A small machine-building workshop sells to integrators who fit out welding and handling cells in small factories. Their customers want a six-axis industrial robot arm that loads machines or carries a light torch for two shifts a day. Their cell layouts and pedestals already exist, so reach, foot bolts and tool mounting are given. The controller stands in a separate cabinet with its six servo drives, and the arm should unplug from it in one place.

The air carries grinding dust, spatter and some splashing water. A power cut must not let any joint sink. If the controller fails, the three large joints must still be halted at the ends of their travel. Long holidays must not cost the arm its position, and nobody should have to recalibrate it after routine upkeep.

The workshop can spend at most €3,000 on tooling for any one part, and two fitters do all the assembly.

| Item | Target or limit |
|---|---|
| Volume | 300 a year |
| Price, arm without cabinet | €8,000 ex works |
| Payload | 6 kg, centre of mass up to 80 mm ahead of the mounting face and 50 mm off its axis |
| Reach, first axis to wrist centre | 1,363 mm |
| Speed | 125°/s on the three large joints, 300°/s on the wrist joints |
| Swing about the vertical | ±150° at least |
| Repeatability | ±0.1 mm |
| Mass | 180 kg at most |
| Folded for transport | within 1,000 × 600 × 900 mm |
| Pedestal | 400 mm square top, four M16 on a 290 mm square |
| Tool mounting | ISO 9409-1-40-4-M6 |
| Supply | 220 V three-phase, through the cabinet |
| Protection | IP54, wrist IP65 |
| Position kept without power | 2 years |

---

**What the stretched arm asks**

The hardest case is the arm held level at full reach. Until parts are weighed I take 23 kg for the lower arm, 14.2 kg for the elbow and 7.6 kg for forearm and wrist. About the shoulder that gives 9.81 × (23 × 0.28 + 14.2 × 0.68 + 7.6 × 1.06 + 6 × 1.38) = 318 N m. About the elbow it is roughly 100 N m. At the wrist the load sits up to 0.177 m from the centre, which gives 10.4 N m, or 11 with the head. Turning the tool takes 6 × 9.81 × 0.05 = 2.9 N m.

**Splitting the reach**

The shoulder stands 150 mm ahead of the vertical axis, the lower arm is 560 mm long, and the wrist centre lies 640 forward of and 130 above the elbow axis. So 150 + 560 + √(640² + 130²) = 1,363 mm. With the shoulder over the vertical axis, the lower arm would grow by 150 mm and the shoulder torque by at least 58 N m, to 376 or more of the 410 available. The 130 mm rise lets the forearm's cables pass above the elbow motor.

**One arm on one side**

A forked lower arm needs two beams, a second shoulder bearing and hubs bored in line. I hang a single 64 mm thick hollow beam on one side. The load beyond the elbow then lies 102 mm off its middle and twists it with 27.8 × 9.81 × 0.102 = 28 N m, which is little for a box section, even with its two windows: counted as slit open there, its 7 mm walls see about 7 MPa.

The elbow motor and reducer sit at the elbow. They weigh 7 kg and cost the shoulder 38 N m. A parallel linkage would save that, but adds links and bearings to fit and seal, and restricts folding.

**Three large drives**

All three use cycloidal reducers, whose own bearings carry the joints. They are also chosen for their small backlash.

- **Vertical axis.** A 1 kW motor stands beside the axis and drives through 25 and 96 teeth and 32.54:1, 125:1 in all. A motor on the axis would block the cable way. The stretched arm has about 40 kg m², so the 900 N m peak brings it to 144°/s in 0.11 s, rotor left out.
- **Shoulder.** 1.5 kW through 126:1 gives 410 N m lasting against 318.
- **Elbow.** 750 W through 105:1 gives 200 N m against 100.

Every motor has a brake of its own rated torque. At the shoulder that holds 4.8 × 126 = 605 N m.

Nine M10 screws hold the arm to the shoulder reducer. At 47.5 kN each and a friction of 0.12 on a 38 mm radius they slip at 1,950 N m, nearly twice the 1,000 N m peak. A pilot centres the joint and one diamond pin clocks it.

**A wrist with its motors on board**

Driving the last two axes from the elbow takes nested shafts with their own bearings. Two 100 W motors in the wrist weigh 1.3 kg and cost the elbow 1.3 × 9.81 × 0.5 = 6.4 N m, so they go in the wrist.

Strain wave units keep it small. Axis 4 has 200 W through a belt and 50:1, for 25 N m against 11. Axis 5 has a 26-to-20 belt and 100:1, 77:1 in all, for 16 N m against 11. Axis 6 goes through a belt, a shaft on the bend axis, mitre gears and 50:1, for 6 N m against 2.9. Its motor also has to turn when axis 5 bends, which the controller corrects.

The forearm hangs on the crossed rollers of the axis 4 unit. It asks about 50 N m of their 187. Its 80 mm tube thins to 70 outside and 56 inside at the neck, where 50 N m gives under 3 MPa.

**Iron below, aluminium above**

Base, turret and lower arm are sand-cast iron. In aluminium the lower arm would save about 10 kg, only 27 N m at the shoulder, which has 92 to spare. The price aim therefore settles on iron, which is also stiffer. The elbow castings are A356: in iron they would add roughly 70 N m and use up most of that reserve. The wrist castings are A356 too.

At 300 a year, die-casting tools would break the €3,000 limit, while sand patterns need not. Sand asks for draft, rounded corners and 2 to 3 mm of stock on milled faces. Round parts are turned and flat covers laser cut, with no tools of their own.

**Stopping a runaway**

A steel finger on the drum meets a dog on the turret about 2° past ±170°. The peak torque puts 900 / 0.16 = 5.6 kN on it, which it bears elastically, with at most 290 MPa in its 20 × 14 mm section against a yield point of 345. Under a runaway, estimated at 120 J, it bends some 8 mm and is replaced from outside.

Shoulder and elbow strike polyurethane buffers. The shoulder's are 30 mm high, because one half as high would take only half of the estimated 125 J at the 30 kN for which the dog is laid out.

**Cables through turning joints**

A steel pipe of 39 mm bore leads the harness up through the first reducer. The cables stand 360° of twist a metre. A slack loop in the base spreads ±170° over 0.65 m, or 260° a metre. Shoulder and elbow loops spread ±120° and ±115° over about 0.5 m. A loop behind the forearm spreads ±210° over 0.68 m, or 310° a metre. Clips and a split gland take the pull off the plugs.

Everything leaves through one latched connector at the rear; the encoder leads reach it by way of a small board. The encoder cells hold 7 Ah and feed axes 1 to 4 at most 0.3 mA, so they last 7 / 0.0003 = 23,300 h, or 2.7 years. They hang on a small hatch of their own and are changed with the power on, but the cabinet's stop button pressed.

**Bought in**

Motors, reducers, belts, pulleys, mitre gears, bearings, seals, connectors and screws are bought. Both wrist motors are the same.

**Building and servicing it**

The first reducer goes into the warmed turret, which is set on the base and screwed from below. Motor 1 is lowered into mesh, then come the shoulder drive and lower arm. The elbow is built on the bench and screwed on with its two drives, followed by tube, wrist body, head and flange. Both looms are drawn in before the covers close. Gauge pins set the zero; then their holes are plugged and the turret is closed.

Four grease inlets serve axes 1 to 3 and the mitre gears, each with an outlet plug. A new axis 4 belt means parting the wrist couplers and drawing off motor 4 and its bracket.

**Check against the brief**

What the points below still ask for has yet to be drawn into the model, and must come before release.

- **Volume and tooling:** sand patterns and laser cutting suit 300 a year; tooling not costed, so each pattern must be quoted against the €3,000. Whether two fitters can build that many isn't shown; a first build must be timed.
- **Price:** not costed; parts and labour must be added up against the €8,000. Iron castings, laser-cut flat covers and shared wrist motors serve it.
- **Payload:** met for the drives' torque, on estimated masses; the shoulder is closest, 318 of 410 N m. The tilting load on the reducers' bearings is worked out for axis 4 only; the others are to be checked with their suppliers. For two shifts a day, the lives of reducers, belts and twisting cables have yet to be worked out.
- **Reach:** met, 1,363 mm.
- **Speed:** met on the large joints by their gearing, 142°/s or more against 125 at the motors' rated speed. The wrist is to be tested: 300°/s on axis 5 asks 3,850 rpm of a motor rated near 2,980. It is ordered for that speed, where 11 N m takes 0.32 × 11 / 16 = 0.22 N m, all that it is to give lastingly there; its heating over a work cycle must be worked out. The reducer then turns at 300 × 100 / 6 = 5,000 rpm, which its supplier must allow.
- **Swing:** met, ±170° against ±150°.
- **Repeatability:** to be tested.
- **Mass:** about 160 kg of 180, to be confirmed on the scales.
- **Folded size:** met, about 820 × 430 × 790 mm within 1,000 × 600 × 900.
- **Pedestal:** met, 340 mm square foot, four 18 mm holes on 290.
- **Tool mounting and supply:** met, four M6 on a 40 mm circle, and 220 V motors.
- **Protection:** IP54 missed as drawn, the wrist to be tested. The cable spaces in base, turret and lower arm are drained or open round the cables, which lets in dust. Boots round the cables and drain plugs that breathe must cure this; how the boots stand the twist is to be tested. The braided sleeves round the open cable loops must also stand spatter. Elsewhere these spaces are shut: sheet covers close the lower arm's two windows, and plugs the gauge and tie holes that run through. The sheet covers are bedded in silicone, save those of the hubs, which come off for greasing and have gaskets. The forearm's seal runs on a steel sleeve, for grit under its lip would score the aluminium tube. The wrist has lip seals, O-rings and bedded covers.
- **Position without power:** met by calculation, 2.7 years against 2; self-discharge, left out, takes only about 1% a year at room temperature.
- **Power cut:** met, with a brake on every axis; the shoulder's is closest, 605 N m against 318.
- **Controller failure:** stops on the three large joints, to be tested. Axes 4 to 6 have none, so a fault on axis 4 can tear the wrist loom, live leads and earth wire included. That axis must get a fixed stop, which cuts its ±210° to under ±180°; the blow is to be worked out.
- **Upkeep without recalibration:** met for greasing and for a change of cells with the power on; missed for a new belt, after which that axis has to be zeroed with its gauge. A new axis 4 belt would cost axes 5 and 6 their zero too if their encoders lived on the cells, for it means parting the couplers. The wrist motors therefore have encoders that keep count without cells, which cost more. With the tool off and the power locked off, the axis must be pinned and its motor left braked and plugged in while the belt is changed; whether the zero then holds is to be tested.

design.py (build123d, millimetres) builds the pieces and their assembly, and ends with product, the parts list, where each made piece names the folder of its shop programs. Its other words: bodies: what moves as one, the first standing still; joins: how the copies of a body hold; joints: a tree, each at 0 in the pose drawn; couples: gears, screws, belts and cables; cables: drawn only; order: each copy with the way it comes from, and how far; show: about six seconds of the product at work; stands: false if it is held, hung or bolted down; mounted: what a wall, door or bench holds; yearly: how many are made in a year; spec: the ratings, loads, sizes and flows of such a product; turn: leaves its place by turning; drives: what moves each axis; tools: tool points with their payload. Part 1 of 5:

FILE: design.py
"""Six-axis industrial robot arm: 6 kg payload, 1363 mm reach. It faces -x, folded, with the lower arm on +y."""

import math
from functools import cache
from typing import NamedTuple

from build123d import *


# ---------------------------------------------------------------- kinds of sizes

PITCH = {3: 0.5, 4: 0.7, 5: 0.8, 6: 1, 8: 1.25, 10: 1.5, 12: 1.75, 25: 1.5}  # ISO metric coarse, and the gland's fine thread
TAP_DRILL = {3: 2.5, 4: 3.3, 5: 4.2, 6: 5, 8: 6.8, 10: 8.5, 12: 10.2, 25: 23.5}
CLEAR = {3: 3.4, 4: 4.5, 5: 5.5, 6: 6.6, 8: 9, 10: 11, 16: 18}
HEAD = {3: (5.5, 2.5), 4: (7, 3), 5: (8.5, 4), 6: (10, 5), 8: (13, 6), 10: (16, 8), 12: (18, 10)}  # ISO 4762 head, key
BUTTON_HEAD = {4: (7.6, 2.2, 2.5), 5: (9.5, 2.75, 3)}  # ISO 7380 head, its height, key
CHIP_ROOM, DRILL_POINT, JIG_POINT = 2, 140, 118  # pitches drilled past a blind thread; angle of the drill on the mill and in a jig


class Holes(NamedTuple):
    """Equal holes in a face whose z axis points out of the metal."""
    face: Plane
    points: list
    size: float
    depth: float
    kind: str = "tapped"  # or "tapped through", "drilled" (through), "blind", "reamed", "reamed through"
    sink: tuple = ()  # counterbore: diameter, depth
    fine: float = 0  # the pitch of a fine thread
    jig: bool = False  # drilled in a jig, and reamed to its floor

    @property
    def pitch(self):
        return self.fine or PITCH[self.size]

    @property
    def core(self):
        """The drill that goes first."""
        if self.kind.startswith("tapped"):
            return self.size - self.fine if self.fine else TAP_DRILL[self.size]
        return round(self.size - 0.2 * self.kind.startswith("reamed"), 1)

    def at(self, lift=0):
        return [self.face.location * Pos(u, v, lift) for u, v in self.points]


class Cycloid(NamedTuple):
    """A cycloidal reducer; heights count from the seat of its case toward the output."""
    flange: float
    flange_t: float
    body: float
    sunk: float
    pilot: float
    back: float
    bore: float
    case_bolts: list
    case_screw: int
    output_bolts: list
    output_screw: int
    o_ring: float
    ratio: float
    dowels: list = []


class Servo(NamedTuple):
    """A flanged servo motor; lengths count back from its mounting face."""
    side: float
    flange_t: float
    stator: float
    brake: float
    length: float
    cap: float
    spigot: float
    pcd: float
    screw: int
    shaft: float
    shaft_l: float
    spigot_h: float


class Wave(NamedTuple):
    """A strain wave unit; heights count from the seat of its flange toward the output."""
    flange: float
    flange_z: tuple
    body: float
    body_z: tuple
    output: float
    output_z: float
    case_bolts: list
    output_bolts: list
    output_screw: int
    dowels: list = []


def polar(radius, angle):
    return radius * math.cos(math.radians(angle)), radius * math.sin(math.radians(angle))


def ring(pcd, count, start=0, centre=(0, 0)):
    return [(centre[0] + u, centre[1] + v) for u, v in (polar(pcd / 2, start + 360 * k / count) for k in range(count))]


def corners(u, v, centre=(0, 0)):
    return [(centre[0] + a * u, centre[1] + b * v) for a, b in ((1, 1), (-1, 1), (-1, -1), (1, -1))]


def oblong(x0, x1, y0, y1, radius=0):
    return [(x, y, radius) if radius else (x, y) for x, y in ((x0, y0), (x1, y0), (x1, y1), (x0, y1))]


def centred(size, radius=0, at=(0, 0)):
    return oblong(at[0] - size[0] / 2, at[0] + size[0] / 2, at[1] - size[1] / 2, at[1] + size[1] / 2, radius)


def up(z):
    return Plane.XY.offset(z)


def down(z):
    """A face at height z that looks down, with x kept and y reversed."""
    return Plane((0, 0, z), x_dir=(1, 0, 0), z_dir=(0, 0, -1))


def mirrored(points):
    return [(u, -v) for u, v in points]


def turned_by(point, angle):
    return polar(math.hypot(*point), math.degrees(math.atan2(point[1], point[0])) + angle)


def at_stop(stop, seat, points):
    """Points given along the lower arm and behind a buffer's seat, as they lie when the arm stands at that stop."""
    angle, side = stop
    return [(*turned_by((along, side * (seat + depth)), angle), *radius) for along, depth, *radius in points]


def radial(radius, angle, z):
    """A face on a cylinder about z that looks outward."""
    return Plane((*polar(radius, angle), z), z_dir=(*polar(1, angle), 0))


def outlet_thread(face, at=(0, 0)):
    """For a taper plug DIN 906 M10 x 1; the thread ends in the wall, so that the plug can't go through."""
    return Holes(face, [at], PLUG_D, PLUG_SUNK + 1.5, fine=PLUG_PITCH)


def belt_centres(teeth, small, large):
    free = (teeth - (small + large) / 2) * BELT_PITCH
    return (free + math.sqrt(free ** 2 - 2 * ((large - small) * BELT_PITCH / math.pi) ** 2)) / 4


# ---------------------------------------------------------------- axes

SHOULDER_X, SHOULDER_Z, ARM_L, ELBOW_UP, FOREARM_L, FLANGE_L = -150, 450, 560, 130, 640, 90
LEAN, WRIST_DOWN = 75, 10
TURN_RANGE, ARM_FORWARD, ARM_BACK, ELBOW_DOWN, ELBOW_OPEN, ROLL_RANGE, BEND_RANGE, TWIST_RANGE = 170, 155, 85, 80, 150, 210, 130, 360
OVERRUN = 2  # the hard stops lie this far past the ranges
SHOULDER_STOPS = [(90 + ARM_FORWARD + OVERRUN, 1), (90 - ARM_BACK - OVERRUN, -1)]  # where the lower arm points, and the side of it that strikes
ELBOW_STOPS = [(270 - ELBOW_DOWN - OVERRUN, -1), (270 + ELBOW_OPEN + OVERRUN, 1)]
STOCK, SMALL_STOCK, DRAFT, LEAD_IN = 3, 2, 1.5, 0.5
EDGE_BREAK = 0.3  # cut edges that a hand meets are chamfered or tumbled, and left square in the drawing
SHEET, FIT, TIGHT = 2, 0.03, 0.01  # covers of sheet steel; play of a spigot, taken off the shaft; grip of a bearing's seat
CORD, CORD_SEAT, CORD_GROOVE = 2, 1.5, 2.7  # O-rings: cord, depth and width of its groove
THIN_CORD, THIN_SEAT, THIN_GROOVE = 1.5, 1.1, 2  # the same in the wrist
SEAL_LEAD = 25  # slope of the taper that leads a shaft into a lip seal
# Mastering: in the folded pose a gauge pin drops through both links of axes 1 to 4, and a two-pin gauge fits across axes 5 and 6.
GAUGE_D, ROLL_GAUGE_D, WRIST_GAUGE_D, GAUGE_DEPTH = 6, 4, 3, 10
BRACKET_DOWEL, SMALL_DOWEL, DOWEL_OVER = (6, 24), (3, 8), 0.01  # m6 dowels: diameter, length
# Each hub of the lower arm is centred by its pilot, and only clocked by a diamond pin, DIN 6321 C, which is free toward the axis.
HUB_DOWEL_SHANK, HUB_DOWEL_HEAD, HUB_DOWEL_PLAY = (6, 9), (8, 10), 0.01  # diameter, length; the shank is n6 and the head g6
HUB_DOWEL_LAND, HUB_DOWEL_FLANK, HUB_DOWEL_TIP = 1.6, 32, 1.5  # width of its two lands, slope of its flats, taper of its tip
PLUG_D, PLUG_PITCH, PLUG_L, PLUG_SUNK, GREASE_WAY = 10, 1, 8, 6, 6  # grease outlets

# ---------------------------------------------------------------- bought drives

CYCLOID_NOSE, CYCLOID_OUT, PILOT_DEPTH, PILOT_PLAY = 36, 44, 4, 0.08
REDUCER_1 = Cycloid(222, 22, 188, 14, 168, 20, 46, ring(208, 12, 15), 8, ring(125, 9), 10, 104, 32.54)
REDUCER_2 = Cycloid(159, 18, 130, 16, 110, 20, 31, ring(145, 16, 11.25), 6, ring(76, 9), 10, 40, 126, [polar(47, 180)])
REDUCER_3 = Cycloid(133, 16, 110, 11, 92, 12, 27, ring(123, 12, 15), 5, ring(70, 9), 8, 40, 105, [polar(40, 180)])
CRANK_R, CRANK_BORE, DRAIN_ANGLE = 42, 16, 140  # the three crank bores of reducer 1 pass its grease
DRAIN_GROOVE_W, DRAIN_GROOVE_DEPTH = 8, 2.5  # a ring groove in the base leads it to the outlet, whichever way the reducer is bolted on
MOTOR_1 = Servo(80, 10, 110, 136, 150, 72, 70, 90, 6, 16, 40, 6)
MOTOR_2 = Servo(110, 12, 100, 138, 158, 72, 95, 130, 8, 19, 40, 6)
MOTOR_3 = Servo(80, 10, 72, 98, 134, 60, 70, 90, 5, 16, 35, 6)
MOTOR_4 = Servo(60, 6, 56, 82, 100, 54, 50, 70, 4, 11, 30, 2.5)
MOTOR_4_WASHER = (4.3, 8, 0.5)  # ISO 7092; they span the wide holes in which the motor shifts
WRIST_MOTOR = Servo(40, 5, 52, 76, 95, 38, 30, 46, 4, 8, 23, 2.5)
MAIN_MOTORS, SHAFT_SHOULDER = (MOTOR_1, MOTOR_2, MOTOR_3), 7  # their long spigots hold the shaft's oil seal
KEYS = {8: (2, 1.2, 1, 10), 11: (4, 2.5, 1.8, 12), 16: (5, 3, 2.3, 20), 19: (6, 3.5, 2.8, 20)}  # DIN 6885: width, depth in shaft and hub, length
KEY_AT, PULLEY_KEY_AT, MITRE_KEY_AT, FLAT = 20, 7.5, 16.5, 0.5  # a small key lies opposite its set screw's flat
REDUCER_4 = Wave(95, (0, 8), 74, (-25.5, 15), 62, 19, ring(84, 12, 15), ring(46, 8, 22.5), 4)
# Reducers 5 and 6 are flat units of size 17: flexspline 43.2, and a case 62 across over both spline and crossed rollers.
REDUCER_5 = Wave(63, (-5, 0), 62, (-9, 19), 42, 23, ring(68, 4, 37) + ring(68, 4, 53), ring(27, 8, 22.5), 5, ring(31, 2))
REDUCER_6 = Wave(62, (0, 22), 45, (0, 25), 35, 36, ring(56, 8, 22.5), ring(18, 6), 3, [(0, -14.5)])
WAVE_5_CORNER = 17  # the flange of reducer 5 is a square with round corners
WAVE_RATIO, BEND_RATIO, WAVE_BORE, WAVE_INPUT, WAVE_INPUT_END, WAVE_INPUT_BOLTS = 50, 100, 21, 43, -31.5, ring(35, 6)
WAVE_6_BOSS, WAVE_6_BOSS_L, WRIST_SHAFT, WRIST_SHAFT_COLLAR = 40, 14, 8, 11
MODULE, PINION_TEETH, CENTRE_TEETH, BACKLASH = 1.25, 25, 96, 0.08
MITRE_TEETH, MITRE_FACE, MITRE_BACK, MITRE_FRONT, MITRE_HUB, MITRE_SCREW_AT = 25, 5, 23, 9, 18, 18  # module 1, from the apex
BELT_PITCH, BELT_LAND, BELT_BACK, BELT_TOOTH = 3, 0.38, 0.8, 1.1  # HTD 3M
ROLL_BELT, BEND_BELT, TWIST_BELT = (84, 48, 40), (100, 20, 26), (128, 20, 20)  # teeth of belt, driven pulley, motor pulley
ROLL_BELT_W, WRIST_BELT_W, PULLEY_HUB_L, PULLEY_RIM, PULLEY_PLAY = 9, 6, 4.5, 1, 0.5
ROLL_PULLEY_GRIP, ROLL_PULLEY_BOSS = 0.04, (28, 2)  # it is shrunk on, and its boss is the bearing's shoulder
COUPLING_HOLE, COUPLING_COLLAR, COUPLING_LIP, ROLL_FLANGE_T = 6.5, 7.6, 1, 5  # the rubber bushes between roll shaft and reducer 4
CENTRE_BEARING, ROLL_BEARING, HEAD_BEARING, BEVEL_BEARING = (60, 78, 10), (25, 37, 7), (35, 47, 7), (8, 19, 6)
PIPE_SEAL, ROLL_SEAL, NOSE_SEAL, HEAD_SEAL, BEVEL_SEAL = (45, 62, 8), (70, 85, 8), (35, 47, 7), (40, 47, 4), (12, 19, 3)
LARGE_PLUG, SMALL_PLUG, ENCODER_PLUG, PLUG_NOSE = (18, 16, 11), (14, 14, 9), (14, 13, 9), 3
POWER_KEY, SIGNAL_KEY = [(-4, -4), (4, -4), (4, 2), (2, 4), (-4, 4)], [(-3, -5), (3, -5), (3, 3), (1, 5), (-3, 5)]  # neither nose enters the other's socket
TERMINAL_BOX, TERMINAL_AT, ROUND_SOCKETS = (34, 46, 46), 75, (22, 14)  # on motor 2: height, width, length; its two sockets
POWER_PLUG, SIGNAL_PLUG = (53, 40), (30, 20)  # right-angle plugs: reach, drop
INPUT_GEAR_2, INPUT_GEAR_3, WAVE_OUTPUT_START = 75, 55, 6
GREASE_NIPPLE_D = 6  # thread, major diameter
GREASE_NIPPLE_DEEP = 5.5  # length of the thread
GREASE_NIPPLE_AF = 7  # hexagon, across flats
GREASE_NIPPLE_BODY = 3  # height of the hexagon
GREASE_NIPPLE_ANGLE = 0  # the head's lean from the thread's axis
GREASE_NIPPLE_Z = 3  # height at which the head's axis leaves the thread's
GREASE_NIPPLE_OUT = 0  # along the head's axis to its foot
GREASE_NIPPLE_HEAD = 6.5  # diameter of the head's bead, which the coupler grips

# ---------------------------------------------------------------- harness and its fittings

CLIP_D, CLIP_T, CLIP_W, CLIP_ARM = 18, 1.4, 12, 17  # P-clip: bundle, band, width, from the screw to the bundle
CLIP_H, CLIP_LEGS = CLIP_D / 2 + CLIP_T, 2 * CLIP_T
STRANDS, LEAD_STRANDS = [(0, 0), *ring(12.8, 8)], corners(3.5, 3.7)  # cables in their bundles
STRAND_D, EARTH_HOLE, INSERT_GRIP = (5.5, 3, 4, 4.5, 4, 4.5, 4.5, 4, 4), 1, 0.3  # the cable in each hole of the gland, and how much tighter the hole is
EARTH_D = STRAND_D[EARTH_HOLE]
MAIN_X, LEAD_X, DUCT_RUN_Z, MAIN_Z = -7.5, 10, 56, 256  # the two bundles in the pipe; their height in duct and turret
GLAND, GLAND_THREAD_L, GLAND_AF, GLAND_H, GLAND_BORE, GLAND_INSERT = 25, 9, 30, 30, 19, (21.6, 14, 28)
SADDLE, SADDLE_BORE, SADDLE_EARS, SADDLE_SCREW_AT = (25, 12), 17.5, (35, 8), 14.5  # the gland's cable clamp: diameter and height; length and thickness of its ears
GROMMET_HOLE, GROMMET_BORE, GROMMET_LIP, GROMMET_LIP_T, GROMMET_AT = 40, 32, 4, 2.2, 4
COUPLER_D, COUPLER_L, COUPLERS, HOLDER, HOLDER_EAR = 10, 32, corners(5.5, 5.5), (25, 12, 27), (26, 12, 4)  # holder: width, length, height; its screw; its ear's thickness
WIRE_GRIP, SHOULDER_COUPLER = (15.5, 7), (CLIP_D, 70, 16)  # where the holder grips the wrist's earth wire; diameter, length and nut of motor 2's coupler
BUSH_SQUEEZE = 1.035  # a rubber bush is this much wider than its tube
EARTH_WASHER, TERMINAL_RING, TERMINAL_SLEEVE = (5.3, 10, 0.6), (5.3, 9.5, 0.8), (4.9, 7.3, 17.8)  # sleeve: diameter, from, to

# ---------------------------------------------------------------- base and connector box

FOOT, FOOT_T, FOOT_CORNER, FOOT_RELIEF, FOOT_PAD, BASE_PARTING = 340, 25, 25, 3, 80, 8
DRUM_R, DRUM_TOP_R, DRUM_H, DRUM_WALL = 154, 151, 157, 11
SKIRT_Z = 160  # underside of the turret, seat of reducer 1
DECK_SEAT = SKIRT_Z - CYCLOID_OUT
DECK_UNDER, DECK_PAD_R, DECK_T = DECK_SEAT - 18, 76, 21
HATCH_R, BASE_PLATE_R, BASE_PLATE_Z = 108, 125, 7
DUCT_END, DUCT_HALF, DUCT_H, DUCT_WINDOW, DUCT_WINDOW_Z = 203, 110, 117, (166, 62), 61
WELL_FLOOR, RIB_R, BOSS_HALF, OUTLET_Z = DECK_UNDER + DECK_T + 2, 128, 10, 108
DOG_X, DOG_W, DOG_H, DOG_OUT = -8, 30, 30, 11  # the dog on the turret's skirt
# It meets the finger of the turn stop, which bears the drive's 5.6 kN, and bends 8 mm at 16 kN under a runaway's 120 J. It is then replaced from outside.
STOP_Y, STOP_Z, STOP_T, STOP_FOOT, FINGER_W, FINGER_TOP = 159.5, 110, 20, (36, -14, 26), 14, 62  # foot: half width, bottom, top
STOP_PAD = (STOP_FOOT[0] + 6, STOP_Z + STOP_FOOT[1] - 2, STOP_Z + STOP_FOOT[2] + 4)  # half width; its seat, from and to
PIPE_OD, PIPE_ID, PIPE_FLANGE, PIPE_FLANGE_T, PIPE_TOP = PIPE_SEAL[0], 39, 70, 4, 230
BOX_W, BOX_H, BOX_L, BOX_Z, BOX_WALL, BOX_FLOOR, LID_T = 290, 150, 71, 95, 6, 8, 5
CONNECTOR_AT, CONNECTOR_CUT, CONNECTOR_FLANGE, CONNECTOR_SHELL, CONNECTOR_H = (-66, 8), (84, 70), (124, 90), (94, 80), 30  # size 32B
INSERT_BACK, LATCH_PIVOT = 11, (-20, 0, 16)
BOARD, BOARD_T, BOARD_AT, STANDOFF_H = (100, 56), 1.6, (68, -28), 12
BATTERY, BATTERY_AT, BATTERY_PLUG, BATTERY_PLUG_AT = (54, 46, 17), (68, 31), (8, 6, 7), (18, 16)
BATTERY_KEY = [(-2.5, -1.5), (2.5, -1.5), (2.5, 0.5), (1.5, 1.5), (-2.5, 1.5)]
BATTERY_HATCH, BATTERY_WINDOW, HATCH_HOLES = (104, 60), (78, 50), corners(45, 21)  # the pack comes out with its hatch, and the lid stays on
GASKET_T, GASKET_FITTED = 2, 1.6

FOOT_BOLTS = Holes(up(FOOT_T), corners(145, 145), CLEAR[16], FOOT_T, "drilled", (35, 3))  # for M16 anchor bolts, which belong to the site
FOOT_DOWELS = Holes(up(FOOT_T), corners(114, 147), 10, FOOT_T, "reamed through")
DECK_BOLTS = Holes(down(DECK_UNDER), REDUCER_1.output_bolts, CLEAR[10], DECK_SEAT - DECK_UNDER, "drilled")
PIPE_SCREWS = Holes(down(DECK_UNDER), ring(60, 4, 45), 4, 8)
BASE_PLATE_SCREWS = Holes(down(BASE_PLATE_Z), ring(234, 6, 30), 4, 8)
WEEP_HOLES, WEEP_D = ring(200, 2, 90), 4  # in the base plate
STOP_SEAT = Plane((-DOG_X, STOP_Y, STOP_Z), x_dir=(-1, 0, 0), z_dir=(0, 1, 0))
STOP_SCREWS = Holes(STOP_SEAT, [(-22, 0), (22, 0)], 10, 18)
STOP_BOLTS = Holes(up(STOP_T), STOP_SCREWS.points, CLEAR[10], STOP_T, "drilled")
WELL_DRAINS = [Holes(radial(DRUM_TOP_R + 1, a, WELL_FLOOR + 3.5), [(0, 0)], 8, 18, "blind") for a in (55, 122)]
OUTLET_1 = outlet_thread(radial(DRUM_TOP_R + 1.5, DRAIN_ANGLE, OUTLET_Z))  # the grease of axis 1 goes in above the reducer and comes out under it
OUTLET_1_WAYS = [Holes(OUTLET_1.face, OUTLET_1.points, OUTLET_1.core, DRUM_TOP_R + 4 - CRANK_R, "blind", jig=True),
                 Holes(up(DECK_SEAT), [polar(CRANK_R, DRAIN_ANGLE)], GREASE_WAY, DECK_SEAT - OUTLET_Z, "blind", jig=True)]
BASE_GAUGE = Holes(up(DRUM_H), [(RIB_R, 0)], GAUGE_D, GAUGE_DEPTH, "reamed")
BOX_SEAT = Plane((DUCT_END, 0, BOX_Z), x_dir=(0, 1, 0), z_dir=(1, 0, 0))
BOX_SCREWS = Holes(BOX_SEAT, corners(97, 31, (0, -27)), 6, 14)
BOX_BOLTS = Holes(up(BOX_FLOOR - 1), BOX_SCREWS.points, CLEAR[6], BOX_FLOOR - 1, "drilled", (12, 1))
BASE_EARTH = Holes(BOX_SEAT, [(-97, -27)], 5, 10)
BOX_EARTH = Holes(BOX_BOLTS.face, BASE_EARTH.points, CLEAR[5], BOX_BOLTS.depth, "drilled")
DUCT_CLIP_SCREW = Holes(down(DUCT_RUN_Z + CLIP_LEGS), [(95, -CLIP_ARM)], 5, 12)  # in a rib under the deck
LID_SCREWS = Holes(up(BOX_L), corners(137, 67) + corners(45, 67), 4, 9)
BOX_TOP_HOLES = Holes(Plane((0, BOX_H / 2, 0), x_dir=(1, 0, 0), z_dir=(0, 1, 0)), corners(65, 15, (57, -46)), 5, 6)
CONNECTOR_SCREWS = Holes(up(LID_T), corners(55, 32.5, CONNECTOR_AT), 5, LID_T, "tapped through")
BOARD_HOLES = corners(45, 23)
BOARD_POSTS = Holes(up(LID_T), corners(*BOARD_HOLES[0], BOARD_AT), 4.2, LID_T, "drilled")
ENCODER_SOCKETS, LINK_SOCKET, BATTERY_SOCKET = [(x, y) for y in (11, -11) for x in (-33, -13, 7)], (27, 0), (41, -8)  # on the board
BATTERY_EARS = [(-32, 0), (32, 0)]
BATTERY_SCREWS = Holes(up(LID_T), BATTERY_EARS, 3, LID_T, "tapped through")
HATCH_SCREWS = Holes(up(LID_T), corners(*HATCH_HOLES[0], BATTERY_AT), 4, LID_T, "tapped through")

# ---------------------------------------------------------------- turret

SKIRT_R, SKIRT_EDGE, TURRET_PARTING, DECK_Z = 157, 10, 193, 220
CHAMBER_IN, CHAMBER_OUT, CHAMBER_TOP, CHAMBER_WALL, CHAMBER_NEAR, CHAMBER_FAR, CHAMBER_SIDE = 80, 208, 270, 11, 52, -50, -87
CHAMBER_FLOOR, NOTCH_Z, SILL_Z = TURRET_PARTING + 10, 236, MAIN_Z - CLIP_H
GEAR_ROOM_R, GEAR_ROOM_TOP, SEAT_RING_R, POCKET_R, POCKET_TOP = 91, 205, 114, 147, 209
CENTRE_GEAR_Z, CENTRE_GEAR_W, CENTRE_BEARING_Z, PIPE_SEAL_Z, CENTRE_BOSS_R, CENTRE_BOSS_Z = 190, 12, 206, 218, 48, 229
MOTOR_1_Y, MOTOR_1_Z, PINION_BORE, PINION_Z, PINION_W, PINION_HUB = -MODULE * (PINION_TEETH + CENTRE_TEETH) / 2, 244, 38, 188, 16, 27
MOTOR_1_PAD, PINION_WASHER = MOTOR_1.side + 4, (5.3, 20, 2.5)
CHEEK_R, CHEEK_NEAR, CHEEK_FAR, NECK_FAR, CHEEK_RECESS_R, MOTOR_2_Y, CHEEK_WALL, NECK_WALL = 92, -62, 30, 50, 83, -45, 12, 10
NECK = [(-241, 450), (-241, 330, 150), (-226, 266, 60), (-140, 166), (-90, 166), (-86, 300, 200), (-60, 440)]
NECK_WINDOW, NECK_WINDOW_AT = (50, 100), (6, 306)
EYE_AT, EYE_R, EYE_Y, EYE_T, EYE_WINDOW = (56, 95), 22, -30, 16, [(-4, 80, 3), (64, 114, 12), (68, 50, 3)]
PAD_X, PAD_Y, PAD_T, PAD_TOP, PAD_BOSS = (-48, 30), -140, 12, 335, 20
ARM_Y = CHEEK_FAR + CYCLOID_OUT - PILOT_DEPTH  # near face of the lower arm
DOG_Y, DOG_SPAN = (32, ARM_Y + 15), (62, 106)  # the dog carries both buffers of axis 2; its seats, along the arm
DOG_POST = [(-112, DECK_Z - 1), (-66, DECK_Z - 1), (-56, 310, 60), (-39, 345, 20)]  # it stands on the deck, against the neck's corner
GAUGE_AT = (84, -18)  # the gauge holes in the lower arm, from each axis toward the other

AXIS_2_NEAR = Plane((SHOULDER_X, MOTOR_2_Y, SHOULDER_Z), x_dir=(1, 0, 0), z_dir=(0, -1, 0))
AXIS_2_FAR = Plane((SHOULDER_X, CHEEK_FAR, SHOULDER_Z), x_dir=(1, 0, 0), z_dir=(0, 1, 0))
MOTOR_1_SEAT = Plane((0, MOTOR_1_Y, MOTOR_1_Z))
REDUCER_1_SCREWS = Holes(down(SKIRT_Z), REDUCER_1.case_bolts, 8, 16)
TURN_GAUGE = Holes(up(DECK_Z - 1), BASE_GAUGE.points, GAUGE_D, DECK_Z - 1 - SKIRT_Z, "reamed through")
SHOULDER_GAUGE = Holes(AXIS_2_FAR, mirrored([turned_by(GAUGE_AT, 90 - LEAN)]), GAUGE_D, GAUGE_DEPTH, "reamed")
MOTOR_1_SCREWS = Holes(MOTOR_1_SEAT, ring(MOTOR_1.pcd, 4, 45), 6, 12)
CHAMBER_SCREWS = Holes(up(CHAMBER_TOP), [polar(202, a) for a in (-22.5, 16, 56, 99)] + [polar(86, 15), (CHAMBER_FAR + 6, 110), polar(149, -59)], 4, 9)
INLET_1 = Holes(up(DECK_Z), [polar(66, 27)], GREASE_NIPPLE_D, DECK_Z - GEAR_ROOM_TOP, "tapped through")
MOTOR_2_SCREWS = Holes(AXIS_2_NEAR, ring(MOTOR_2.pcd, 4, 45), 8, 16)
OUTLET_2 = outlet_thread(AXIS_2_NEAR, (0, 67))
OUTLET_2_WAY = Holes(OUTLET_2.face, OUTLET_2.points, GREASE_WAY, CHEEK_WALL, "drilled")
REDUCER_2_SCREWS = Holes(AXIS_2_FAR, REDUCER_2.case_bolts, 6, 19)
PAD_HOLES = Holes(Plane.XZ.offset(SHEET - PAD_Y), corners(17, 25.5, (-9, 278)), 8, PAD_T + SHEET, "tapped through")
SLING_HOLE = Holes(Plane.XZ.offset(-CHEEK_NEAR), [(-196, 262)], 10, NECK_FAR - CHEEK_NEAR, "drilled")
SILL_SCREWS = Holes(up(SILL_Z), [(CHAMBER_FAR + 6, 149), (29, CHAMBER_IN + 1)], 5, 8)  # for the cable clips
COUPLER_CLIP_SCREW = Holes(up(DECK_Z - 1), [(92, 45)], 5, 8)  # on the chamber's floor
CHAMBER_DRAINS = Holes(up(CHAMBER_FLOOR), [polar(180, a) for a in (-15, 45, 95)], 8, CHAMBER_FLOOR - TURRET_PARTING, "drilled")  # from its lowest floor into the open

# ---------------------------------------------------------------- lower arm (x along it, z toward the viewer from its near face)

ARM_T, ARM_PARTING, ARM_WALL, ARM_FACE, HUB_PLATE = 64, -30, 7, -5, 22
ARM_ROWS = [(50, 59), (510, 49)]  # x, half height
SHOULDER_HUB_R, ELBOW_HUB_R, HUB_RIM_R, HUB_ROOM_R, TUNNEL_HALF = 67, 62, 58, 47, 27
SHOULDER_HEAD, ELBOW_HEAD = (114, 62), (428, 53)  # where each ends, half height
WINDOW_X, WINDOW = (197, 363), (78, 54)
WINDOW_COVER, WINDOW_COVER_HOLES = (102, 62), corners(45, 20)  # it lies on the beam's flat face, between the facets
ARM_PAD_X, ARM_PAD_H, ARM_STRIP_X, ARM_STRIP_H = (345, 397), 61, (392, 462), 56
RAMP_L, RAMP_FOOT = 28, -18  # the blends from the blocks' seats into the beam
BLOCK_HALF, BLOCK_SIDE, BLOCK_L, BLOCK_T, BLOCK_SUNK, BLOCK_PLAY = 16, 17, 30, 21, 6, 0.1  # its pointed tail bears on the walls of a pocket
BLOCK_SCREW, BLOCK_AT = (0, -12), [(88, 61.5), (449, 44)]  # at the shoulder the blocks lie flush with the arm's edge, which strikes with them
# Each buffer is struck over its whole face. A runaway at full speed, with payload and rotor, squeezes it by 40% at most:
# 125 J at 30 kN on the shoulder, 36 J at 13 kN on the elbow. At half height they would take 230 J and 70 J.
SHOULDER_BUFFER, ELBOW_BUFFER = (30, 28, 30), (30, 13, 20)  # length, width, height
DOG_SEAT, BLOCK_TOP_Y = BLOCK_AT[0][1] + SHOULDER_BUFFER[2], ARM_Y + BLOCK_SUNK - BLOCK_T
BLOCK_PLACES = [Pos(x, side * y) * Rot(0, 0, 90 - 90 * side) for x, y in BLOCK_AT for side in (1, -1)]
HUB_COVER_HOLES = ring(105, 4, 45)
CLIP_X, CLIP_Y = (188, 372), 5

SHOULDER_BOLTS = Holes(up(-PILOT_DEPTH), REDUCER_2.output_bolts, CLEAR[10], HUB_PLATE - PILOT_DEPTH, "drilled")
ELBOW_BOLTS = Holes(Plane((ARM_L, 0, -PILOT_DEPTH)), REDUCER_3.output_bolts, CLEAR[8], HUB_PLATE - PILOT_DEPTH, "drilled")
BLOCK_SCREWS = Holes(up(-BLOCK_SUNK), [tuple((p * Pos(*BLOCK_SCREW)).position)[:2] for p in BLOCK_PLACES], 8, 15)
HUB_DOWELS = Holes(up(-PILOT_DEPTH), [(x + u, -v) for x, reducer in ((0, REDUCER_2), (ARM_L, REDUCER_3)) for u, v in reducer.dowels], HUB_DOWEL_SHANK[0], HUB_DOWEL_SHANK[1] + 0.5, "reamed")
# The grease of axes 2 and 3 goes in at the arm's hubs, crosses the reducer and comes out on the motor's side.
HUB_INLETS = Holes(down(-HUB_PLATE), [(0, 9), (ARM_L, 9)], GREASE_NIPPLE_D, HUB_PLATE - PILOT_DEPTH, "tapped through")
ARM_GAUGES = Holes(up(0), [GAUGE_AT, (ARM_L - GAUGE_AT[0], -GAUGE_AT[1])], GAUGE_D, HUB_PLATE + STOCK, "reamed through")
GAUGE_WAYS = Holes(down(1 - ARM_T), mirrored(ARM_GAUGES.points), GAUGE_D + 2, ARM_WALL, "drilled")
HUB_COVER_SCREWS = Holes(down(-ARM_T), [(x + u, v) for x in (0, ARM_L) for u, v in HUB_COVER_HOLES], 4, 8)
CLIP_SCREWS = Holes(up(ARM_WALL - ARM_T + 1), [(x, CLIP_Y) for x in CLIP_X], 5, ARM_WALL, "tapped through")
ARM_EARTH = CLIP_SCREWS._replace(points=[(345, 2), (215, 10)])  # between the clips, where nothing twists
TIE_HOLES = Holes(CLIP_SCREWS.face, [(x + 10, -20) for x in WINDOW_X], 6, ARM_WALL, "tapped through")
WINDOW_SCREWS = Holes(up(ARM_FACE), [(x + u, v) for x in WINDOW_X for u, v in WINDOW_COVER_HOLES], 4, ARM_WALL, "tapped through")

# ---------------------------------------------------------------- elbow (origin on axis 3, x to the rear, y up, z toward the viewer)

ELBOW_FRONT, ELBOW_R, ELBOW_TOP, ELBOW_NEAR, ELBOW_FAR, ELBOW_WALL, COVER_WALL = -104, 75, 186, 95, -52, 7, 4
CREASE_Y, ROOF_ANGLE, ELBOW_STEP = 132.5, 37, (68, 80)
LOBE_Z, LOBE_BASE, LOBE_TIP = 145, (-66, 49, 58, -66), (-39, 36, 42, -40)  # front, top, rear, bottom
BARREL_FRONT, BARREL_R, BARREL_TOP, BARREL_END, BULKHEAD = -270, 58, 62, -90, 26
BELLY_X, BELLY_HALF, BELLY_Y, BELLY_STEP, BARREL_BLEND = (-262, -150), 20, 59, 2, 16
JOINT_Z, SEAM_X = 12, -85  # the cover parts at this height behind, and at 45 degrees from this seam in front
EAR_X, EAR_Y, EAR_R, EAR_T = 82, (40, 115), 8, 7
MOTOR_3_WALL, ROLL_SEAT, BRACKET_X, BRACKET_T, BRACKET_FOOT = 15, -12, -43, 12, -36
ROLL_CENTRES = belt_centres(ROLL_BELT[0], ROLL_BELT[2], ROLL_BELT[1])
ROLL_MOTOR_ANGLE = -33
ROLL_MOTOR_AT = polar(ROLL_CENTRES, ROLL_MOTOR_ANGLE)
BRACKET = [(BRACKET_FOOT, -43), (-16, -43, 12), (16, -67, 8), (82, -67, 8), (82, -2, 8), (40, 27, 12), (-14, 27, 12), (BRACKET_FOOT, 6)]
BRACKET_SCREW_Y, BRACKET_DOWEL_Y = (-26, -11), (-37, 0)
ROLL_FLOAT, GUIDE_T, GUIDE_D, GUIDE_FLANGE, GUIDE_PLAY = 0.5, 3.5, 21, (26, 1), 0.2  # the roll bearing floats; the bush that guides the liner
BRACKET_SLOT, BRACKET_SLOT_W = [(BRACKET_X - BRACKET_T / 2, ELBOW_UP + y) for y in (-42, 1)], 20  # its seat in the housing
FAR_WALL, LUG_Y, LUG_DRAFT, LUG_BLEND = 15, ARM_Y - 2, 1, 3  # the wall behind the open stop is this thick
# The lugs carry the buffers of axis 3. That of the open stop is one block with the gland's boss; that of the closed stop has a rib.
# Their outlines, along the arm and behind the seat, and the rib's foot and crest
LUGS = [[(76, 0, 3), (130, 0, 3), (130, 46, 3), (76, 46, 3)], [(84, 0, 3), (155, 0, 8), (155, 46, 18), (122, 46, 18), (84, 25, 5)]]
LUG_RIB = [(-CHEEK_FAR - STOCK + 1, oblong(74, 94, -36, 10, 3)), (ELBOW_FAR, oblong(77, 93, 1.5, 10, 3))]
LUG_SEAT = BLOCK_AT[1][1] + ELBOW_BUFFER[2] - 1  # at the parting; the draft adds the last 1
HARNESS_ENTRY, HOLDER_Y, COUPLER_Z = (-16, 163), 122, -22.5
COLLAR_D, COLLAR_L, COLLAR_PILOT, TUBE_D, TUBE_BORE, TUBE_TAIL_T, TUBE_PILOT = 113, 27, 96, 80, 56, 18, 3
LINER_D, LINER_WALL, LINER_BUSHES, ROLL_SHAFT_D, ROLL_SHAFT_FLANGE = 19, 1, (12, 14), 27, 48
LINER_SEAT = 19.2  # takes the liner, a stock tube, and its epoxy; a jig centres it on the forearm tube's pilot while that sets

AXIS_3_FAR = down(-CHEEK_FAR)
ROLL = Plane((BARREL_FRONT, ELBOW_UP, 0), x_dir=(0, 0, 1), z_dir=(-1, 0, 0))  # barrel's front face: x toward the viewer, y up, z forward
SEAM = Plane((SEAM_X, 0, ELBOW_NEAR), x_dir=(1, 0, -1), z_dir=(1, 0, 1))
SEAM_L = (ELBOW_NEAR - JOINT_Z) * math.sqrt(2)
REDUCER_3_SCREWS = Holes(AXIS_3_FAR, REDUCER_3.case_bolts, 5, 15.5)
MOTOR_3_SCREWS = Holes(up(0), ring(MOTOR_3.pcd, 4, 45), 5, 11.2)  # blind, for the reducer's grease lies behind
REDUCER_4_SCREWS = Holes(ROLL.offset(ROLL_SEAT), REDUCER_4.case_bolts, 3, 9)
COLLAR_SCREWS = Holes(ROLL, ring(104, 8, 22.5), 4, 10)
SEAM_SCREWS = Holes(SEAM, [(10, 55), (105, 177)], 4, 10)
SEAM_GRIP = 4
EAR_SCREWS = Holes(up(JOINT_Z), [(EAR_X, y) for y in EAR_Y], 4, JOINT_Z + 6, "tapped through")
GLAND_THREAD = Holes(down(-LUG_Y), [(HARNESS_ENTRY[0], -HARNESS_ENTRY[1])], GLAND, LUG_Y + ELBOW_FAR + FAR_WALL, "tapped through")
SEAM_BOLTS = Holes(SEAM.offset(40), SEAM_SCREWS.points, CLEAR[4], 40, "drilled", (10, 40 - SEAM_GRIP))
SEAM_NOTCH = [SEAM_SCREWS.points[1], (SEAM_SCREWS.points[1][0], ELBOW_TOP + 6)]  # the upper screw's seat is open to the roof, so that it leaves no feather edge
EAR_BOLTS = Holes(up(JOINT_Z + EAR_T), EAR_SCREWS.points, CLEAR[4], EAR_T, "drilled", (8, 1))
BRACKET_BOLTS = Holes(down(ELBOW_FAR), [(BRACKET_X - BRACKET_T / 2, -ELBOW_UP - y) for y in BRACKET_SCREW_Y], CLEAR[5], BRACKET_FOOT - ELBOW_FAR, "drilled", (10, 1))
BRACKET_PINS = Holes(down(ELBOW_FAR), [(BRACKET_X - BRACKET_T / 2, -ELBOW_UP - y) for y in BRACKET_DOWEL_Y], BRACKET_DOWEL[0], BRACKET_BOLTS.depth, "reamed through")
OUTLET_3 = outlet_thread(radial(ELBOW_R, 0, -MOTOR_3_WALL - 2))
OUTLET_3_WAY = Holes(OUTLET_3.face, OUTLET_3.points, GREASE_WAY, ELBOW_R + 1 - REDUCER_3.body / 2, "blind")
ELBOW_GAUGE = Holes(down(-CHEEK_FAR - STOCK), mirrored([turned_by(GAUGE_AT, 270 - LEAN)]), GAUGE_D, GAUGE_DEPTH, "reamed")
ELBOW_EARTH = Holes(up(ELBOW_FAR + FAR_WALL), [(50, 168), (50, 148)], 5, FAR_WALL, "tapped through")
HOLDER_SCREW = Holes(ELBOW_EARTH.face, [(HARNESS_ENTRY[0] + HOLDER_EAR[0], HOLDER_Y + HOLDER_EAR[1])], 5, 8, jig=True)
BRACKET_SCREWS = Holes(Plane((BRACKET_FOOT, 0, BRACKET_T / 2), x_dir=(0, 1, 0), z_dir=(-1, 0, 0)), [(y, 0) for y in BRACKET_SCREW_Y], 5, 12)
BRACKET_DOWELS = Holes(BRACKET_SCREWS.face, [(y, 0) for y in BRACKET_DOWEL_Y], BRACKET_DOWEL[0], BRACKET_DOWEL[1] - BRACKET_BOLTS.depth + 0.5, "reamed")
MOTOR_4_SCREWS = Holes(down(0), ring(MOTOR_4.pcd, 4, 45, (ROLL_MOTOR_AT[0], -ROLL_MOTOR_AT[1])), 4, BRACKET_T, "tapped through")

# ---------------------------------------------------------------- wrist (origin at its centre, axes as for the elbow)

NOSE_R, WRIST_KINK, WRIST_HALF_H, WRIST_BACK, WRIST_BOSS, WRIST_END, WRIST_SOCKET = 41, 105, 48, 196, 88, 203, 4
WRIST_HALF_W, WRIST_COVER_H, WRIST_COVER_WALL, WRIST_COVER_GRIP, WRIST_COVER_RELIEF = 48, 28, 3.5, 16, 9.5
COVER_RELIEF = centred((REDUCER_5.flange + 1.5,) * 2, WAVE_5_CORNER + 0.75)  # room for the flange of reducer 5
FORK_HALF, FORK_END, BAY, BAY_HALF, BAY_WINDOW_HALF, WRIST_BORE = 35.5, 78, (86, 191), (41, 38), 25, TUBE_BORE
MOTOR_5_X = belt_centres(BEND_BELT[0], BEND_BELT[2], BEND_BELT[1])
MOTOR_6_X = belt_centres(TWIST_BELT[0], TWIST_BELT[2], TWIST_BELT[1])
PLATE_T, PLATE_SLOTS, PLATE_TRAVEL, PLATE_CORNER = 5, corners(13, 32), 2, [(22, 22), (18.5, 37)]
BOLT_SEATS = oblong(BAY[1] - 14, BAY[1], -30, 30, 6.5)  # milled through the motor bay
HEAD_R, HEAD_HALF, HEAD_NOSE_D, HEAD_NOSE_L, HEAD_WALL, HEAD_BORE, HEAD_NECK = 33, 33.5, 65, 42, 5, 43, 31
CHEEK_BORES, BEVEL_FLANGE, BEVEL_BOSS = (REDUCER_5.body, 50), (62, 5), 30  # near and far; diameter and thickness of the bevel housing's flange
HEAD_NEAR, HEAD_RING, HEAD_GROOVE_R = WRIST_HALF_W - REDUCER_5.body_z[1] - 1, 37, 18.4  # the face under reducer 5; the O-ring round its screws
HEAD_SEAT, HEAD_FLOAT = WRIST_HALF_W - REDUCER_5.output_z, 0.5  # reducer 5 locates the head, and the far bearing floats on its journal
HEAD_PAD_X, HEAD_PAD_HALF, HEAD_PAD_TOP = (-41, -24), 9, 40
GRIP_X, BEND_GAUGE_ANGLE = 230, 235  # where the liner ends
CAP_Z, CAP_FLANGE_T, CAP_D, CAP_L = REDUCER_6.flange_z[1], 5, 56, 10.5
TOOL_D, TOOL_RECESS, TOOL_RECESS_DEPTH, TOOL_PCD, TOOL_PILOT = 50, 25, 6, 40, 3  # ISO 9409-1-40-4-M6
TOOL_T = FLANGE_L - HEAD_NOSE_L - REDUCER_6.output_z
PULLEY_Z = WRIST_HALF_W - REDUCER_5.body_z[0]  # the wrist pulleys' hubs start here

TUBE_START = ROLL_SEAT + REDUCER_4.output_z  # along axis 4, from the barrel's face
TUBE_END = FOREARM_L + BARREL_FRONT - WRIST_END + WRIST_SOCKET
TUBE_BOLTS = corners(*polar(33.5, 35))
WRIST_REAR = Plane((WRIST_END - WRIST_SOCKET, 0, 0), x_dir=(0, 0, -1), z_dir=(1, 0, 0))
WRIST_BOLTS = Holes(WRIST_REAR, TUBE_BOLTS, CLEAR[5], WRIST_END - WRIST_SOCKET - BAY[1], "drilled")
DRIVER_HOLES = Holes(Plane((FORK_END, 0, 0), x_dir=(0, 0, 1), z_dir=(-1, 0, 0)), TUBE_BOLTS, 10, BAY[0] - FORK_END, "drilled")
WRIST_COVER_HOLES = [(x, side * y) for x, y in ((-6, 35.5), (93, 42), (187, 42)) for side in (1, -1)]
WRIST_SIDES = (up(WRIST_HALF_W), down(-WRIST_HALF_W))
WRIST_COVER_SCREWS = [Holes(side, WRIST_COVER_HOLES, 4, 8) for side in WRIST_SIDES]
WRIST_COVER_BOLTS = Holes(up(WRIST_COVER_GRIP), WRIST_COVER_HOLES, CLEAR[4], WRIST_COVER_GRIP, "drilled")
PLATE_ROOM = 1  # the cover's bosses are milled back to clear either motor plate by this, over its whole travel
PLATE_RELIEF = oblong(WRIST_COVER_HOLES[2][0], WRIST_COVER_HOLES[4][0], -PLATE_CORNER[1][1] - PLATE_ROOM, PLATE_CORNER[1][1] + PLATE_ROOM, 4.5)
SCALLOPS, SCALLOP_W = [[(x, y), (x, 1.3 * y)] for x, y in WRIST_COVER_HOLES], 8  # for the screws' heads
CHEEK_SCREWS = [Holes(side, points, 3, 8) for side, points in zip(WRIST_SIDES, (REDUCER_5.case_bolts, ring(56, 8, 22.5)))]
PLATE_SCREWS = [Holes(side, corners(*PLATE_SLOTS[0], (x, 0)), 4, 8) for side, x in zip(WRIST_SIDES, (MOTOR_5_X, MOTOR_6_X))]
WRIST_MOTOR_SCREWS = Holes(down(0), ring(WRIST_MOTOR.pcd, 2, 45), 4, PLATE_T, "tapped through")
HEAD_NOSE = Plane((-HEAD_NOSE_L, 0, 0), x_dir=(0, 0, 1), z_dir=(-1, 0, 0))
HEAD_BOLTS = Holes(up(HEAD_SEAT), REDUCER_5.output_bolts, CLEAR[REDUCER_5.output_screw], HEAD_WALL, "drilled")
NOSE_SCREWS = Holes(HEAD_NOSE, REDUCER_6.case_bolts, 3, 9)
TUBE_SCREWS = Holes(up(TUBE_END), TUBE_BOLTS, 5, 14)
TUBE_DOWEL = Holes(up(TUBE_END), [(0, 33.5)], SMALL_DOWEL[0], SMALL_DOWEL[1] / 2 + 0.3, "reamed")
WRIST_DOWEL = TUBE_DOWEL._replace(face=WRIST_REAR)
FLANGE_DOWEL = TUBE_DOWEL._replace(face=down(0), points=mirrored(REDUCER_6.dowels), jig=True)
HEAD_DOWELS = FLANGE_DOWEL._replace(face=HEAD_BOLTS.face, points=REDUCER_5.dowels)
HEAD_DOWEL_WAYS = Holes(HEAD_BOLTS.face, REDUCER_5.dowels, 2, HEAD_WALL, "drilled")  # for a drift; the step keeps the dowels out of the gears
WRIST_EARTH = Holes(WRIST_SIDES[1], [(80, -29)], 5, 8)
HEAD_INLET = Holes(radial(HEAD_R, 35, 0), [(0, 0)], GREASE_NIPPLE_D, HEAD_R - HEAD_BORE / 2, "tapped through")  # grease for the mitre gears
HEAD_OUTLET = outlet_thread(radial(HEAD_R, -35, 0))
HEAD_OUTLET_WAY = Holes(HEAD_OUTLET.face, HEAD_OUTLET.points, GREASE_WAY, HEAD_INLET.depth, "drilled")
COLLAR_GAUGE = Holes(radial(COLLAR_D / 2, 180, 22.5), [(0, 0)], ROLL_GAUGE_D, (COLLAR_D - ROLL_SEAL[0]) / 2 - 1, "reamed through")
TUBE_GAUGE = Holes(COLLAR_GAUGE.face.offset((ROLL_SEAL[0] - COLLAR_D) / 2), [(0, 0)], ROLL_GAUGE_D, 4, "reamed", jig=True)
CHEEK_GAUGE, HEAD_GAUGE, NOSE_GAUGE, FLANGE_GAUGE = (Holes(face, [(0, 0)], WRIST_GAUGE_D, 3, "reamed", jig=True) for face in (
    radial(NOSE_R, BEND_GAUGE_ANGLE, -42), radial(HEAD_R, BEND_GAUGE_ANGLE - WRIST_DOWN, -29),
    Plane(HEAD_NOSE.location * radial(HEAD_NOSE_D / 2, 270, -4).location), radial(TOOL_D / 2, 270, 5)))

TUBE_TAIL_BOLTS = Holes(down(TUBE_START), REDUCER_4.output_bolts, CLEAR[4], TUBE_TAIL_T, "drilled")
COLLAR_BOLTS = Holes(up(COLLAR_L), COLLAR_SCREWS.points, CLEAR[4], COLLAR_L, "drilled")
CAP_BOLTS = Holes(up(CAP_L), REDUCER_6.case_bolts, CLEAR[3], CAP_L, "drilled", (6, CAP_L - CAP_FLANGE_T))
TOOL_SCREWS = Holes(up(TOOL_T), ring(TOOL_PCD, 4, 45), 6, 8)
TOOL_DOWEL = Holes(up(TOOL_T), [(0, TOOL_PCD / 2)], 6, 6, "reamed")
TOOL_BOLTS = Holes(up(TOOL_T - TOOL_RECESS_DEPTH), REDUCER_6.output_bolts, CLEAR[3], TOOL_T - TOOL_RECESS_DEPTH, "drilled", (6, 3))

# ---------------------------------------------------------------- turned pieces: where they start, then (diameter, up to, tapers for a seal) step by step

PINION_L = MOTOR_1_Z - SHAFT_SHOULDER - PINION_Z
ROLL_SHAFT_Z, BRACKET_Z = ROLL_SEAT + WAVE_INPUT_END, BARREL_FRONT - BRACKET_X  # along axis 4
ROLL_PULLEY_Z = BRACKET_Z + MOTOR_4.shaft_l
ROLL_SEAL_Z, NOSE_SEAL_Z = 10, CAP_L - NOSE_SEAL[2]
ROLL_SLEEVE_SEAT, ROLL_SLEEVE_END, ROLL_SLEEVE_GRIP = 65, 19, 0.04  # it is pressed on the forearm tube, clear of the pilot
HEAD_SEAL_Z, BEVEL_COLLAR_Z = WRIST_HALF_W - HEAD_HALF, 21.5  # from the far cheek's face
JOURNAL_Z = HEAD_SEAL_Z + HEAD_SEAL[2] + 1.5
JOURNAL_END, BEVEL_START = JOURNAL_Z + HEAD_BEARING[2], REDUCER_5.body_z[0]
ROLL_BEARING_Z = BRACKET_Z + BRACKET_T - ROLL_BEARING[2]
LINER_END, LINER_FRONT = BRACKET_Z - 4, FOREARM_L + BARREL_FRONT - GRIP_X


class Turned(NamedTuple):
    start: float
    outside: list
    inside: list = []


PIPE = Turned(-PIPE_FLANGE_T, [(PIPE_FLANGE, 0), (PIPE_OD - FIT, PIPE_TOP - DECK_UNDER, 0, 1.75)], [(PIPE_ID, PIPE_TOP - DECK_UNDER)])
PINION = Turned(0, [(MODULE * (PINION_TEETH + 2), PINION_W), (PINION_HUB, PINION_L)], [(MOTOR_1.shaft, PINION_L)])
ROLL_SHAFT = Turned(ROLL_BEARING_Z - ROLL_SHAFT_Z, [(ROLL_BEARING[0], ROLL_PULLEY_Z - ROLL_SHAFT_Z), (ROLL_SHAFT_D, -COUPLING_LIP - ROLL_FLANGE_T), (ROLL_SHAFT_FLANGE, -COUPLING_LIP)],
                    [(WAVE_BORE, -COUPLING_LIP)])
COLLAR = Turned(-3, [(COLLAR_PILOT - PILOT_PLAY, 0), (COLLAR_D, COLLAR_L)], [(COLLAR_PILOT - 4, ROLL_SEAL_Z), (ROLL_SEAL[1], ROLL_SEAL_Z + ROLL_SEAL[2]), (ROLL_SEAL[0] + 2, COLLAR_L)])
TUBE = Turned(TUBE_START - TUBE_PILOT, [(ROLL_SLEEVE_SEAT, ROLL_SLEEVE_END), (ROLL_SEAL[0], COLLAR_L + 1), (TUBE_D - FIT, TUBE_END)],
              [(REDUCER_4.output, TUBE_START), (LINER_SEAT, TUBE_START + TUBE_TAIL_T), (TUBE_BORE, TUBE_END)])
ROLL_SLEEVE = Turned(TUBE_START, [(ROLL_SEAL[0], ROLL_SLEEVE_END, 1.5, 0)], [(ROLL_SLEEVE_SEAT - ROLL_SLEEVE_GRIP, ROLL_SLEEVE_END)])
BEVEL_HOUSING = Turned(BEVEL_START, [(BEVEL_BOSS, -BEVEL_FLANGE[1]), (BEVEL_FLANGE[0], 0), (CHEEK_BORES[1] - FIT, HEAD_SEAL_Z - 2),
                                     (HEAD_SEAL[0], JOURNAL_Z - HEAD_FLOAT, 0, 0.8), (HEAD_BEARING[0] - FIT, JOURNAL_END)],
                       # Both seats are H7: the bearings are pressed on the shaft, and their outer rings slide up to the shoulders
                       [(BEVEL_BEARING[1], BEVEL_START + BEVEL_BEARING[2]), (BEVEL_BEARING[1] - 2.5, BEVEL_COLLAR_Z - BEVEL_BEARING[2]), (BEVEL_BEARING[1], JOURNAL_END)])
BEVEL_SHAFT = Turned(-WRIST_MOTOR.shaft_l, [(WRIST_SHAFT, BEVEL_COLLAR_Z), (BEVEL_SEAL[0], WRIST_HALF_W - MITRE_BACK), (WRIST_SHAFT, WRIST_HALF_W - MITRE_FRONT)])
NOSE_CAP = Turned(0, [(REDUCER_6.flange, CAP_FLANGE_T), (CAP_D, CAP_L)], [(REDUCER_6.body + 2 * THIN_GROOVE, THIN_SEAT), (REDUCER_6.body, NOSE_SEAL_Z), (NOSE_SEAL[1], CAP_L)])
TOOL_FLANGE = Turned(-TOOL_PILOT, [(TOOL_D - FIT, TOOL_T)], [(REDUCER_6.output, 0), (10, TOOL_T - TOOL_RECESS_DEPTH), (TOOL_RECESS, TOOL_T)])
PIPE_BOLTS = Holes(down(PIPE.start), PIPE_SCREWS.points, CLEAR[4], PIPE_FLANGE_T, "drilled")
ROLL_SHAFT_BOLTS = Holes(up(-COUPLING_LIP), WAVE_INPUT_BOLTS, COUPLING_HOLE, ROLL_FLANGE_T, "drilled")
BEVEL_BOLTS = Holes(down(-BEVEL_FLANGE[1]), CHEEK_SCREWS[1].points, CLEAR[3], BEVEL_FLANGE[1], "drilled")
BLOCK_BOLT = Holes(up(BLOCK_T), [BLOCK_SCREW], CLEAR[8], BLOCK_T, "drilled", (14, 8.5))
PULLEY_KEY_Z = BEVEL_START - PULLEY_KEY_AT
BEVEL_KEYS = (PULLEY_KEY_Z, WRIST_HALF_W - MITRE_KEY_AT)
BEVEL_FLATS = [(BEVEL_SHAFT.start, BEVEL_START - 0.5), (WRIST_HALF_W - MITRE_BACK + 1, WRIST_HALF_W - MITRE_FRONT)]  # for the set screws, from and to

# ---------------------------------------------------------------- features

SOLID, CUT = Mode.ADD, Mode.SUBTRACT


def outline(points):
    """A closed outline; a third number rounds that corner."""
    with BuildSketch() as sketch:
        with BuildLine():
            Polyline(*[p[:2] for p in points], close=True)
        make_face()
        for x, y, radius in (p for p in points if len(p) == 3):
            fillet(sketch.vertices().sort_by_distance((x, y, 0))[0], radius)
    face = sketch.face()
    return face if face.normal_at().Z > 0 else -face


def turn(profile, plane=Plane.XY, mode=SOLID):
    """Revolves an outline of (radius, height) about the plane's z axis."""
    revolve(Plane(plane.origin, x_dir=plane.x_dir, z_dir=-plane.y_dir) * outline(profile), Axis(plane.origin, plane.z_dir), mode=mode)


def rod(diameter, start, end, plane=Plane.XY, mode=SOLID):
    turn([(0, start), (diameter / 2, start), (diameter / 2, end), (0, end)], plane, mode)


def bore(diameter, depth, plane, lead=LEAD_IN):
    """A seat sunk into a face, with its lead-in."""
    r = diameter / 2
    turn([(0, 0), (r + lead, 0), (r, -lead), (r, -depth), (0, -depth)], plane, CUT)


def prism(shape, plane, height, taper=0, mode=SOLID):
    """Extrudes an outline, or its list of corners, along the plane's z axis."""
    face = outline(shape) if isinstance(shape, list) else shape
    with BuildPart(mode=Mode.PRIVATE) as block:
        extrude(face, abs(height), taper=taper)
        if block.part.center().Z * height < 0:
            mirror(about=Plane.XY, mode=Mode.REPLACE)
    add(plane * block.part, mode=mode)


def drilled_depth(holes):
    return holes.depth + (CHIP_ROOM * holes.pitch if holes.kind == "tapped" else holes.kind == "reamed" and not holes.jig)


def drill(*groups):
    """Cuts groups of holes; threads are plain, at their major diameter."""
    for holes in groups:
        r, end, core, floor = holes.size / 2, holes.depth, holes.core / 2, drilled_depth(holes)
        point = (0, -floor - core / math.tan(math.radians((JIG_POINT if holes.jig else DRILL_POINT) / 2)))
        mouth = [(holes.sink[0] / 2, 1), (holes.sink[0] / 2, -holes.sink[1]), (r, -holes.sink[1])] if holes.sink else [(r, 1)]
        if holes.kind in ("tapped", "reamed"):
            tip = [(r, -end), (core, -end), *[(core, -floor)] * (floor > end), point]
        elif holes.kind == "blind":
            tip = [(r, -end), point]
        else:
            tip = [(r, -end - 1), (0, -end - 1)]
        with BuildPart(mode=Mode.PRIVATE) as tool:
            turn([(0, 1), *mouth, *tip])
        add([tool.part.moved(place) for place in holes.at()], mode=CUT)


def o_ring_step(diameter, plane):
    """The open groove of an O-ring round a spigot."""
    rod(diameter + 2 * CORD_GROOVE, -CORD_SEAT, 0, plane, CUT)


def contour(start, steps, hollow=False):
    """(radius, height) along the outside or the bore of a turned piece, with every sharp edge chamfered."""
    way, points = -1 if hollow else 1, []
    for k, (diameter, end, *tapers) in enumerate(steps):
        r = diameter / 2
        (first, first_l), (last, last_l) = ((t, t / math.tan(math.radians(SEAL_LEAD))) if t else (LEAD_IN, LEAD_IN) for t in tapers or (0, 0))
        proud = [not 0 <= n < len(steps) or way * (diameter - steps[n][0]) > 2 * LEAD_IN for n in (k - 1, k + 1)]
        points += [(r - way * first, start), (r, start + first_l)] if proud[0] else [(r, start)]
        points += [(r, end - last_l), (r - way * last, end)] if proud[1] else [(r, end)]
        start = end
    return points


def lathe(piece):
    inside = contour(piece.start, piece.inside, True) if piece.inside else [(0, piece.start), (0, piece.outside[-1][1])]
    turn(contour(piece.start, piece.outside) + inside[::-1])


def flat(diameter, start, end):
    """A flat for a set screw, on the +x side of a shaft along z."""
    prism(oblong(diameter / 2 - FLAT, diameter, -diameter, diameter), up(start), end - start, mode=CUT)


def keyway(diameter, start, end, side=1):
    width, _, depth, _ = KEYS[diameter]
    prism(oblong(0, side * (diameter / 2 + depth), -width / 2, width / 2), up(start), end - start, mode=CUT)


def small_key_at(height):
    return Pos(0, 0, height) * Rot(0, 0, 180)


def keyseat(diameter, place):
    add(place * make_key(diameter), mode=CUT)


def motor_pilot(motor, seat, depth):
    """The O-ring's step, and under it the bore that centres the spigot."""
    o_ring_step(motor.spigot, seat)
    bore(motor.spigot, depth - CORD_SEAT, seat.offset(-CORD_SEAT))


def tooth_angle(teeth, module, radius):
    """Half the angle that an involute tooth of 20 degrees takes at this radius."""
    pitch_r, pressure = module * teeth / 2, math.radians(20)
    here = math.acos(min(1, pitch_r * math.cos(pressure) / radius))
    return math.degrees((math.pi * module / 2 - BACKLASH) / (2 * pitch_r) + math.tan(pressure) - pressure - math.tan(here) + here)
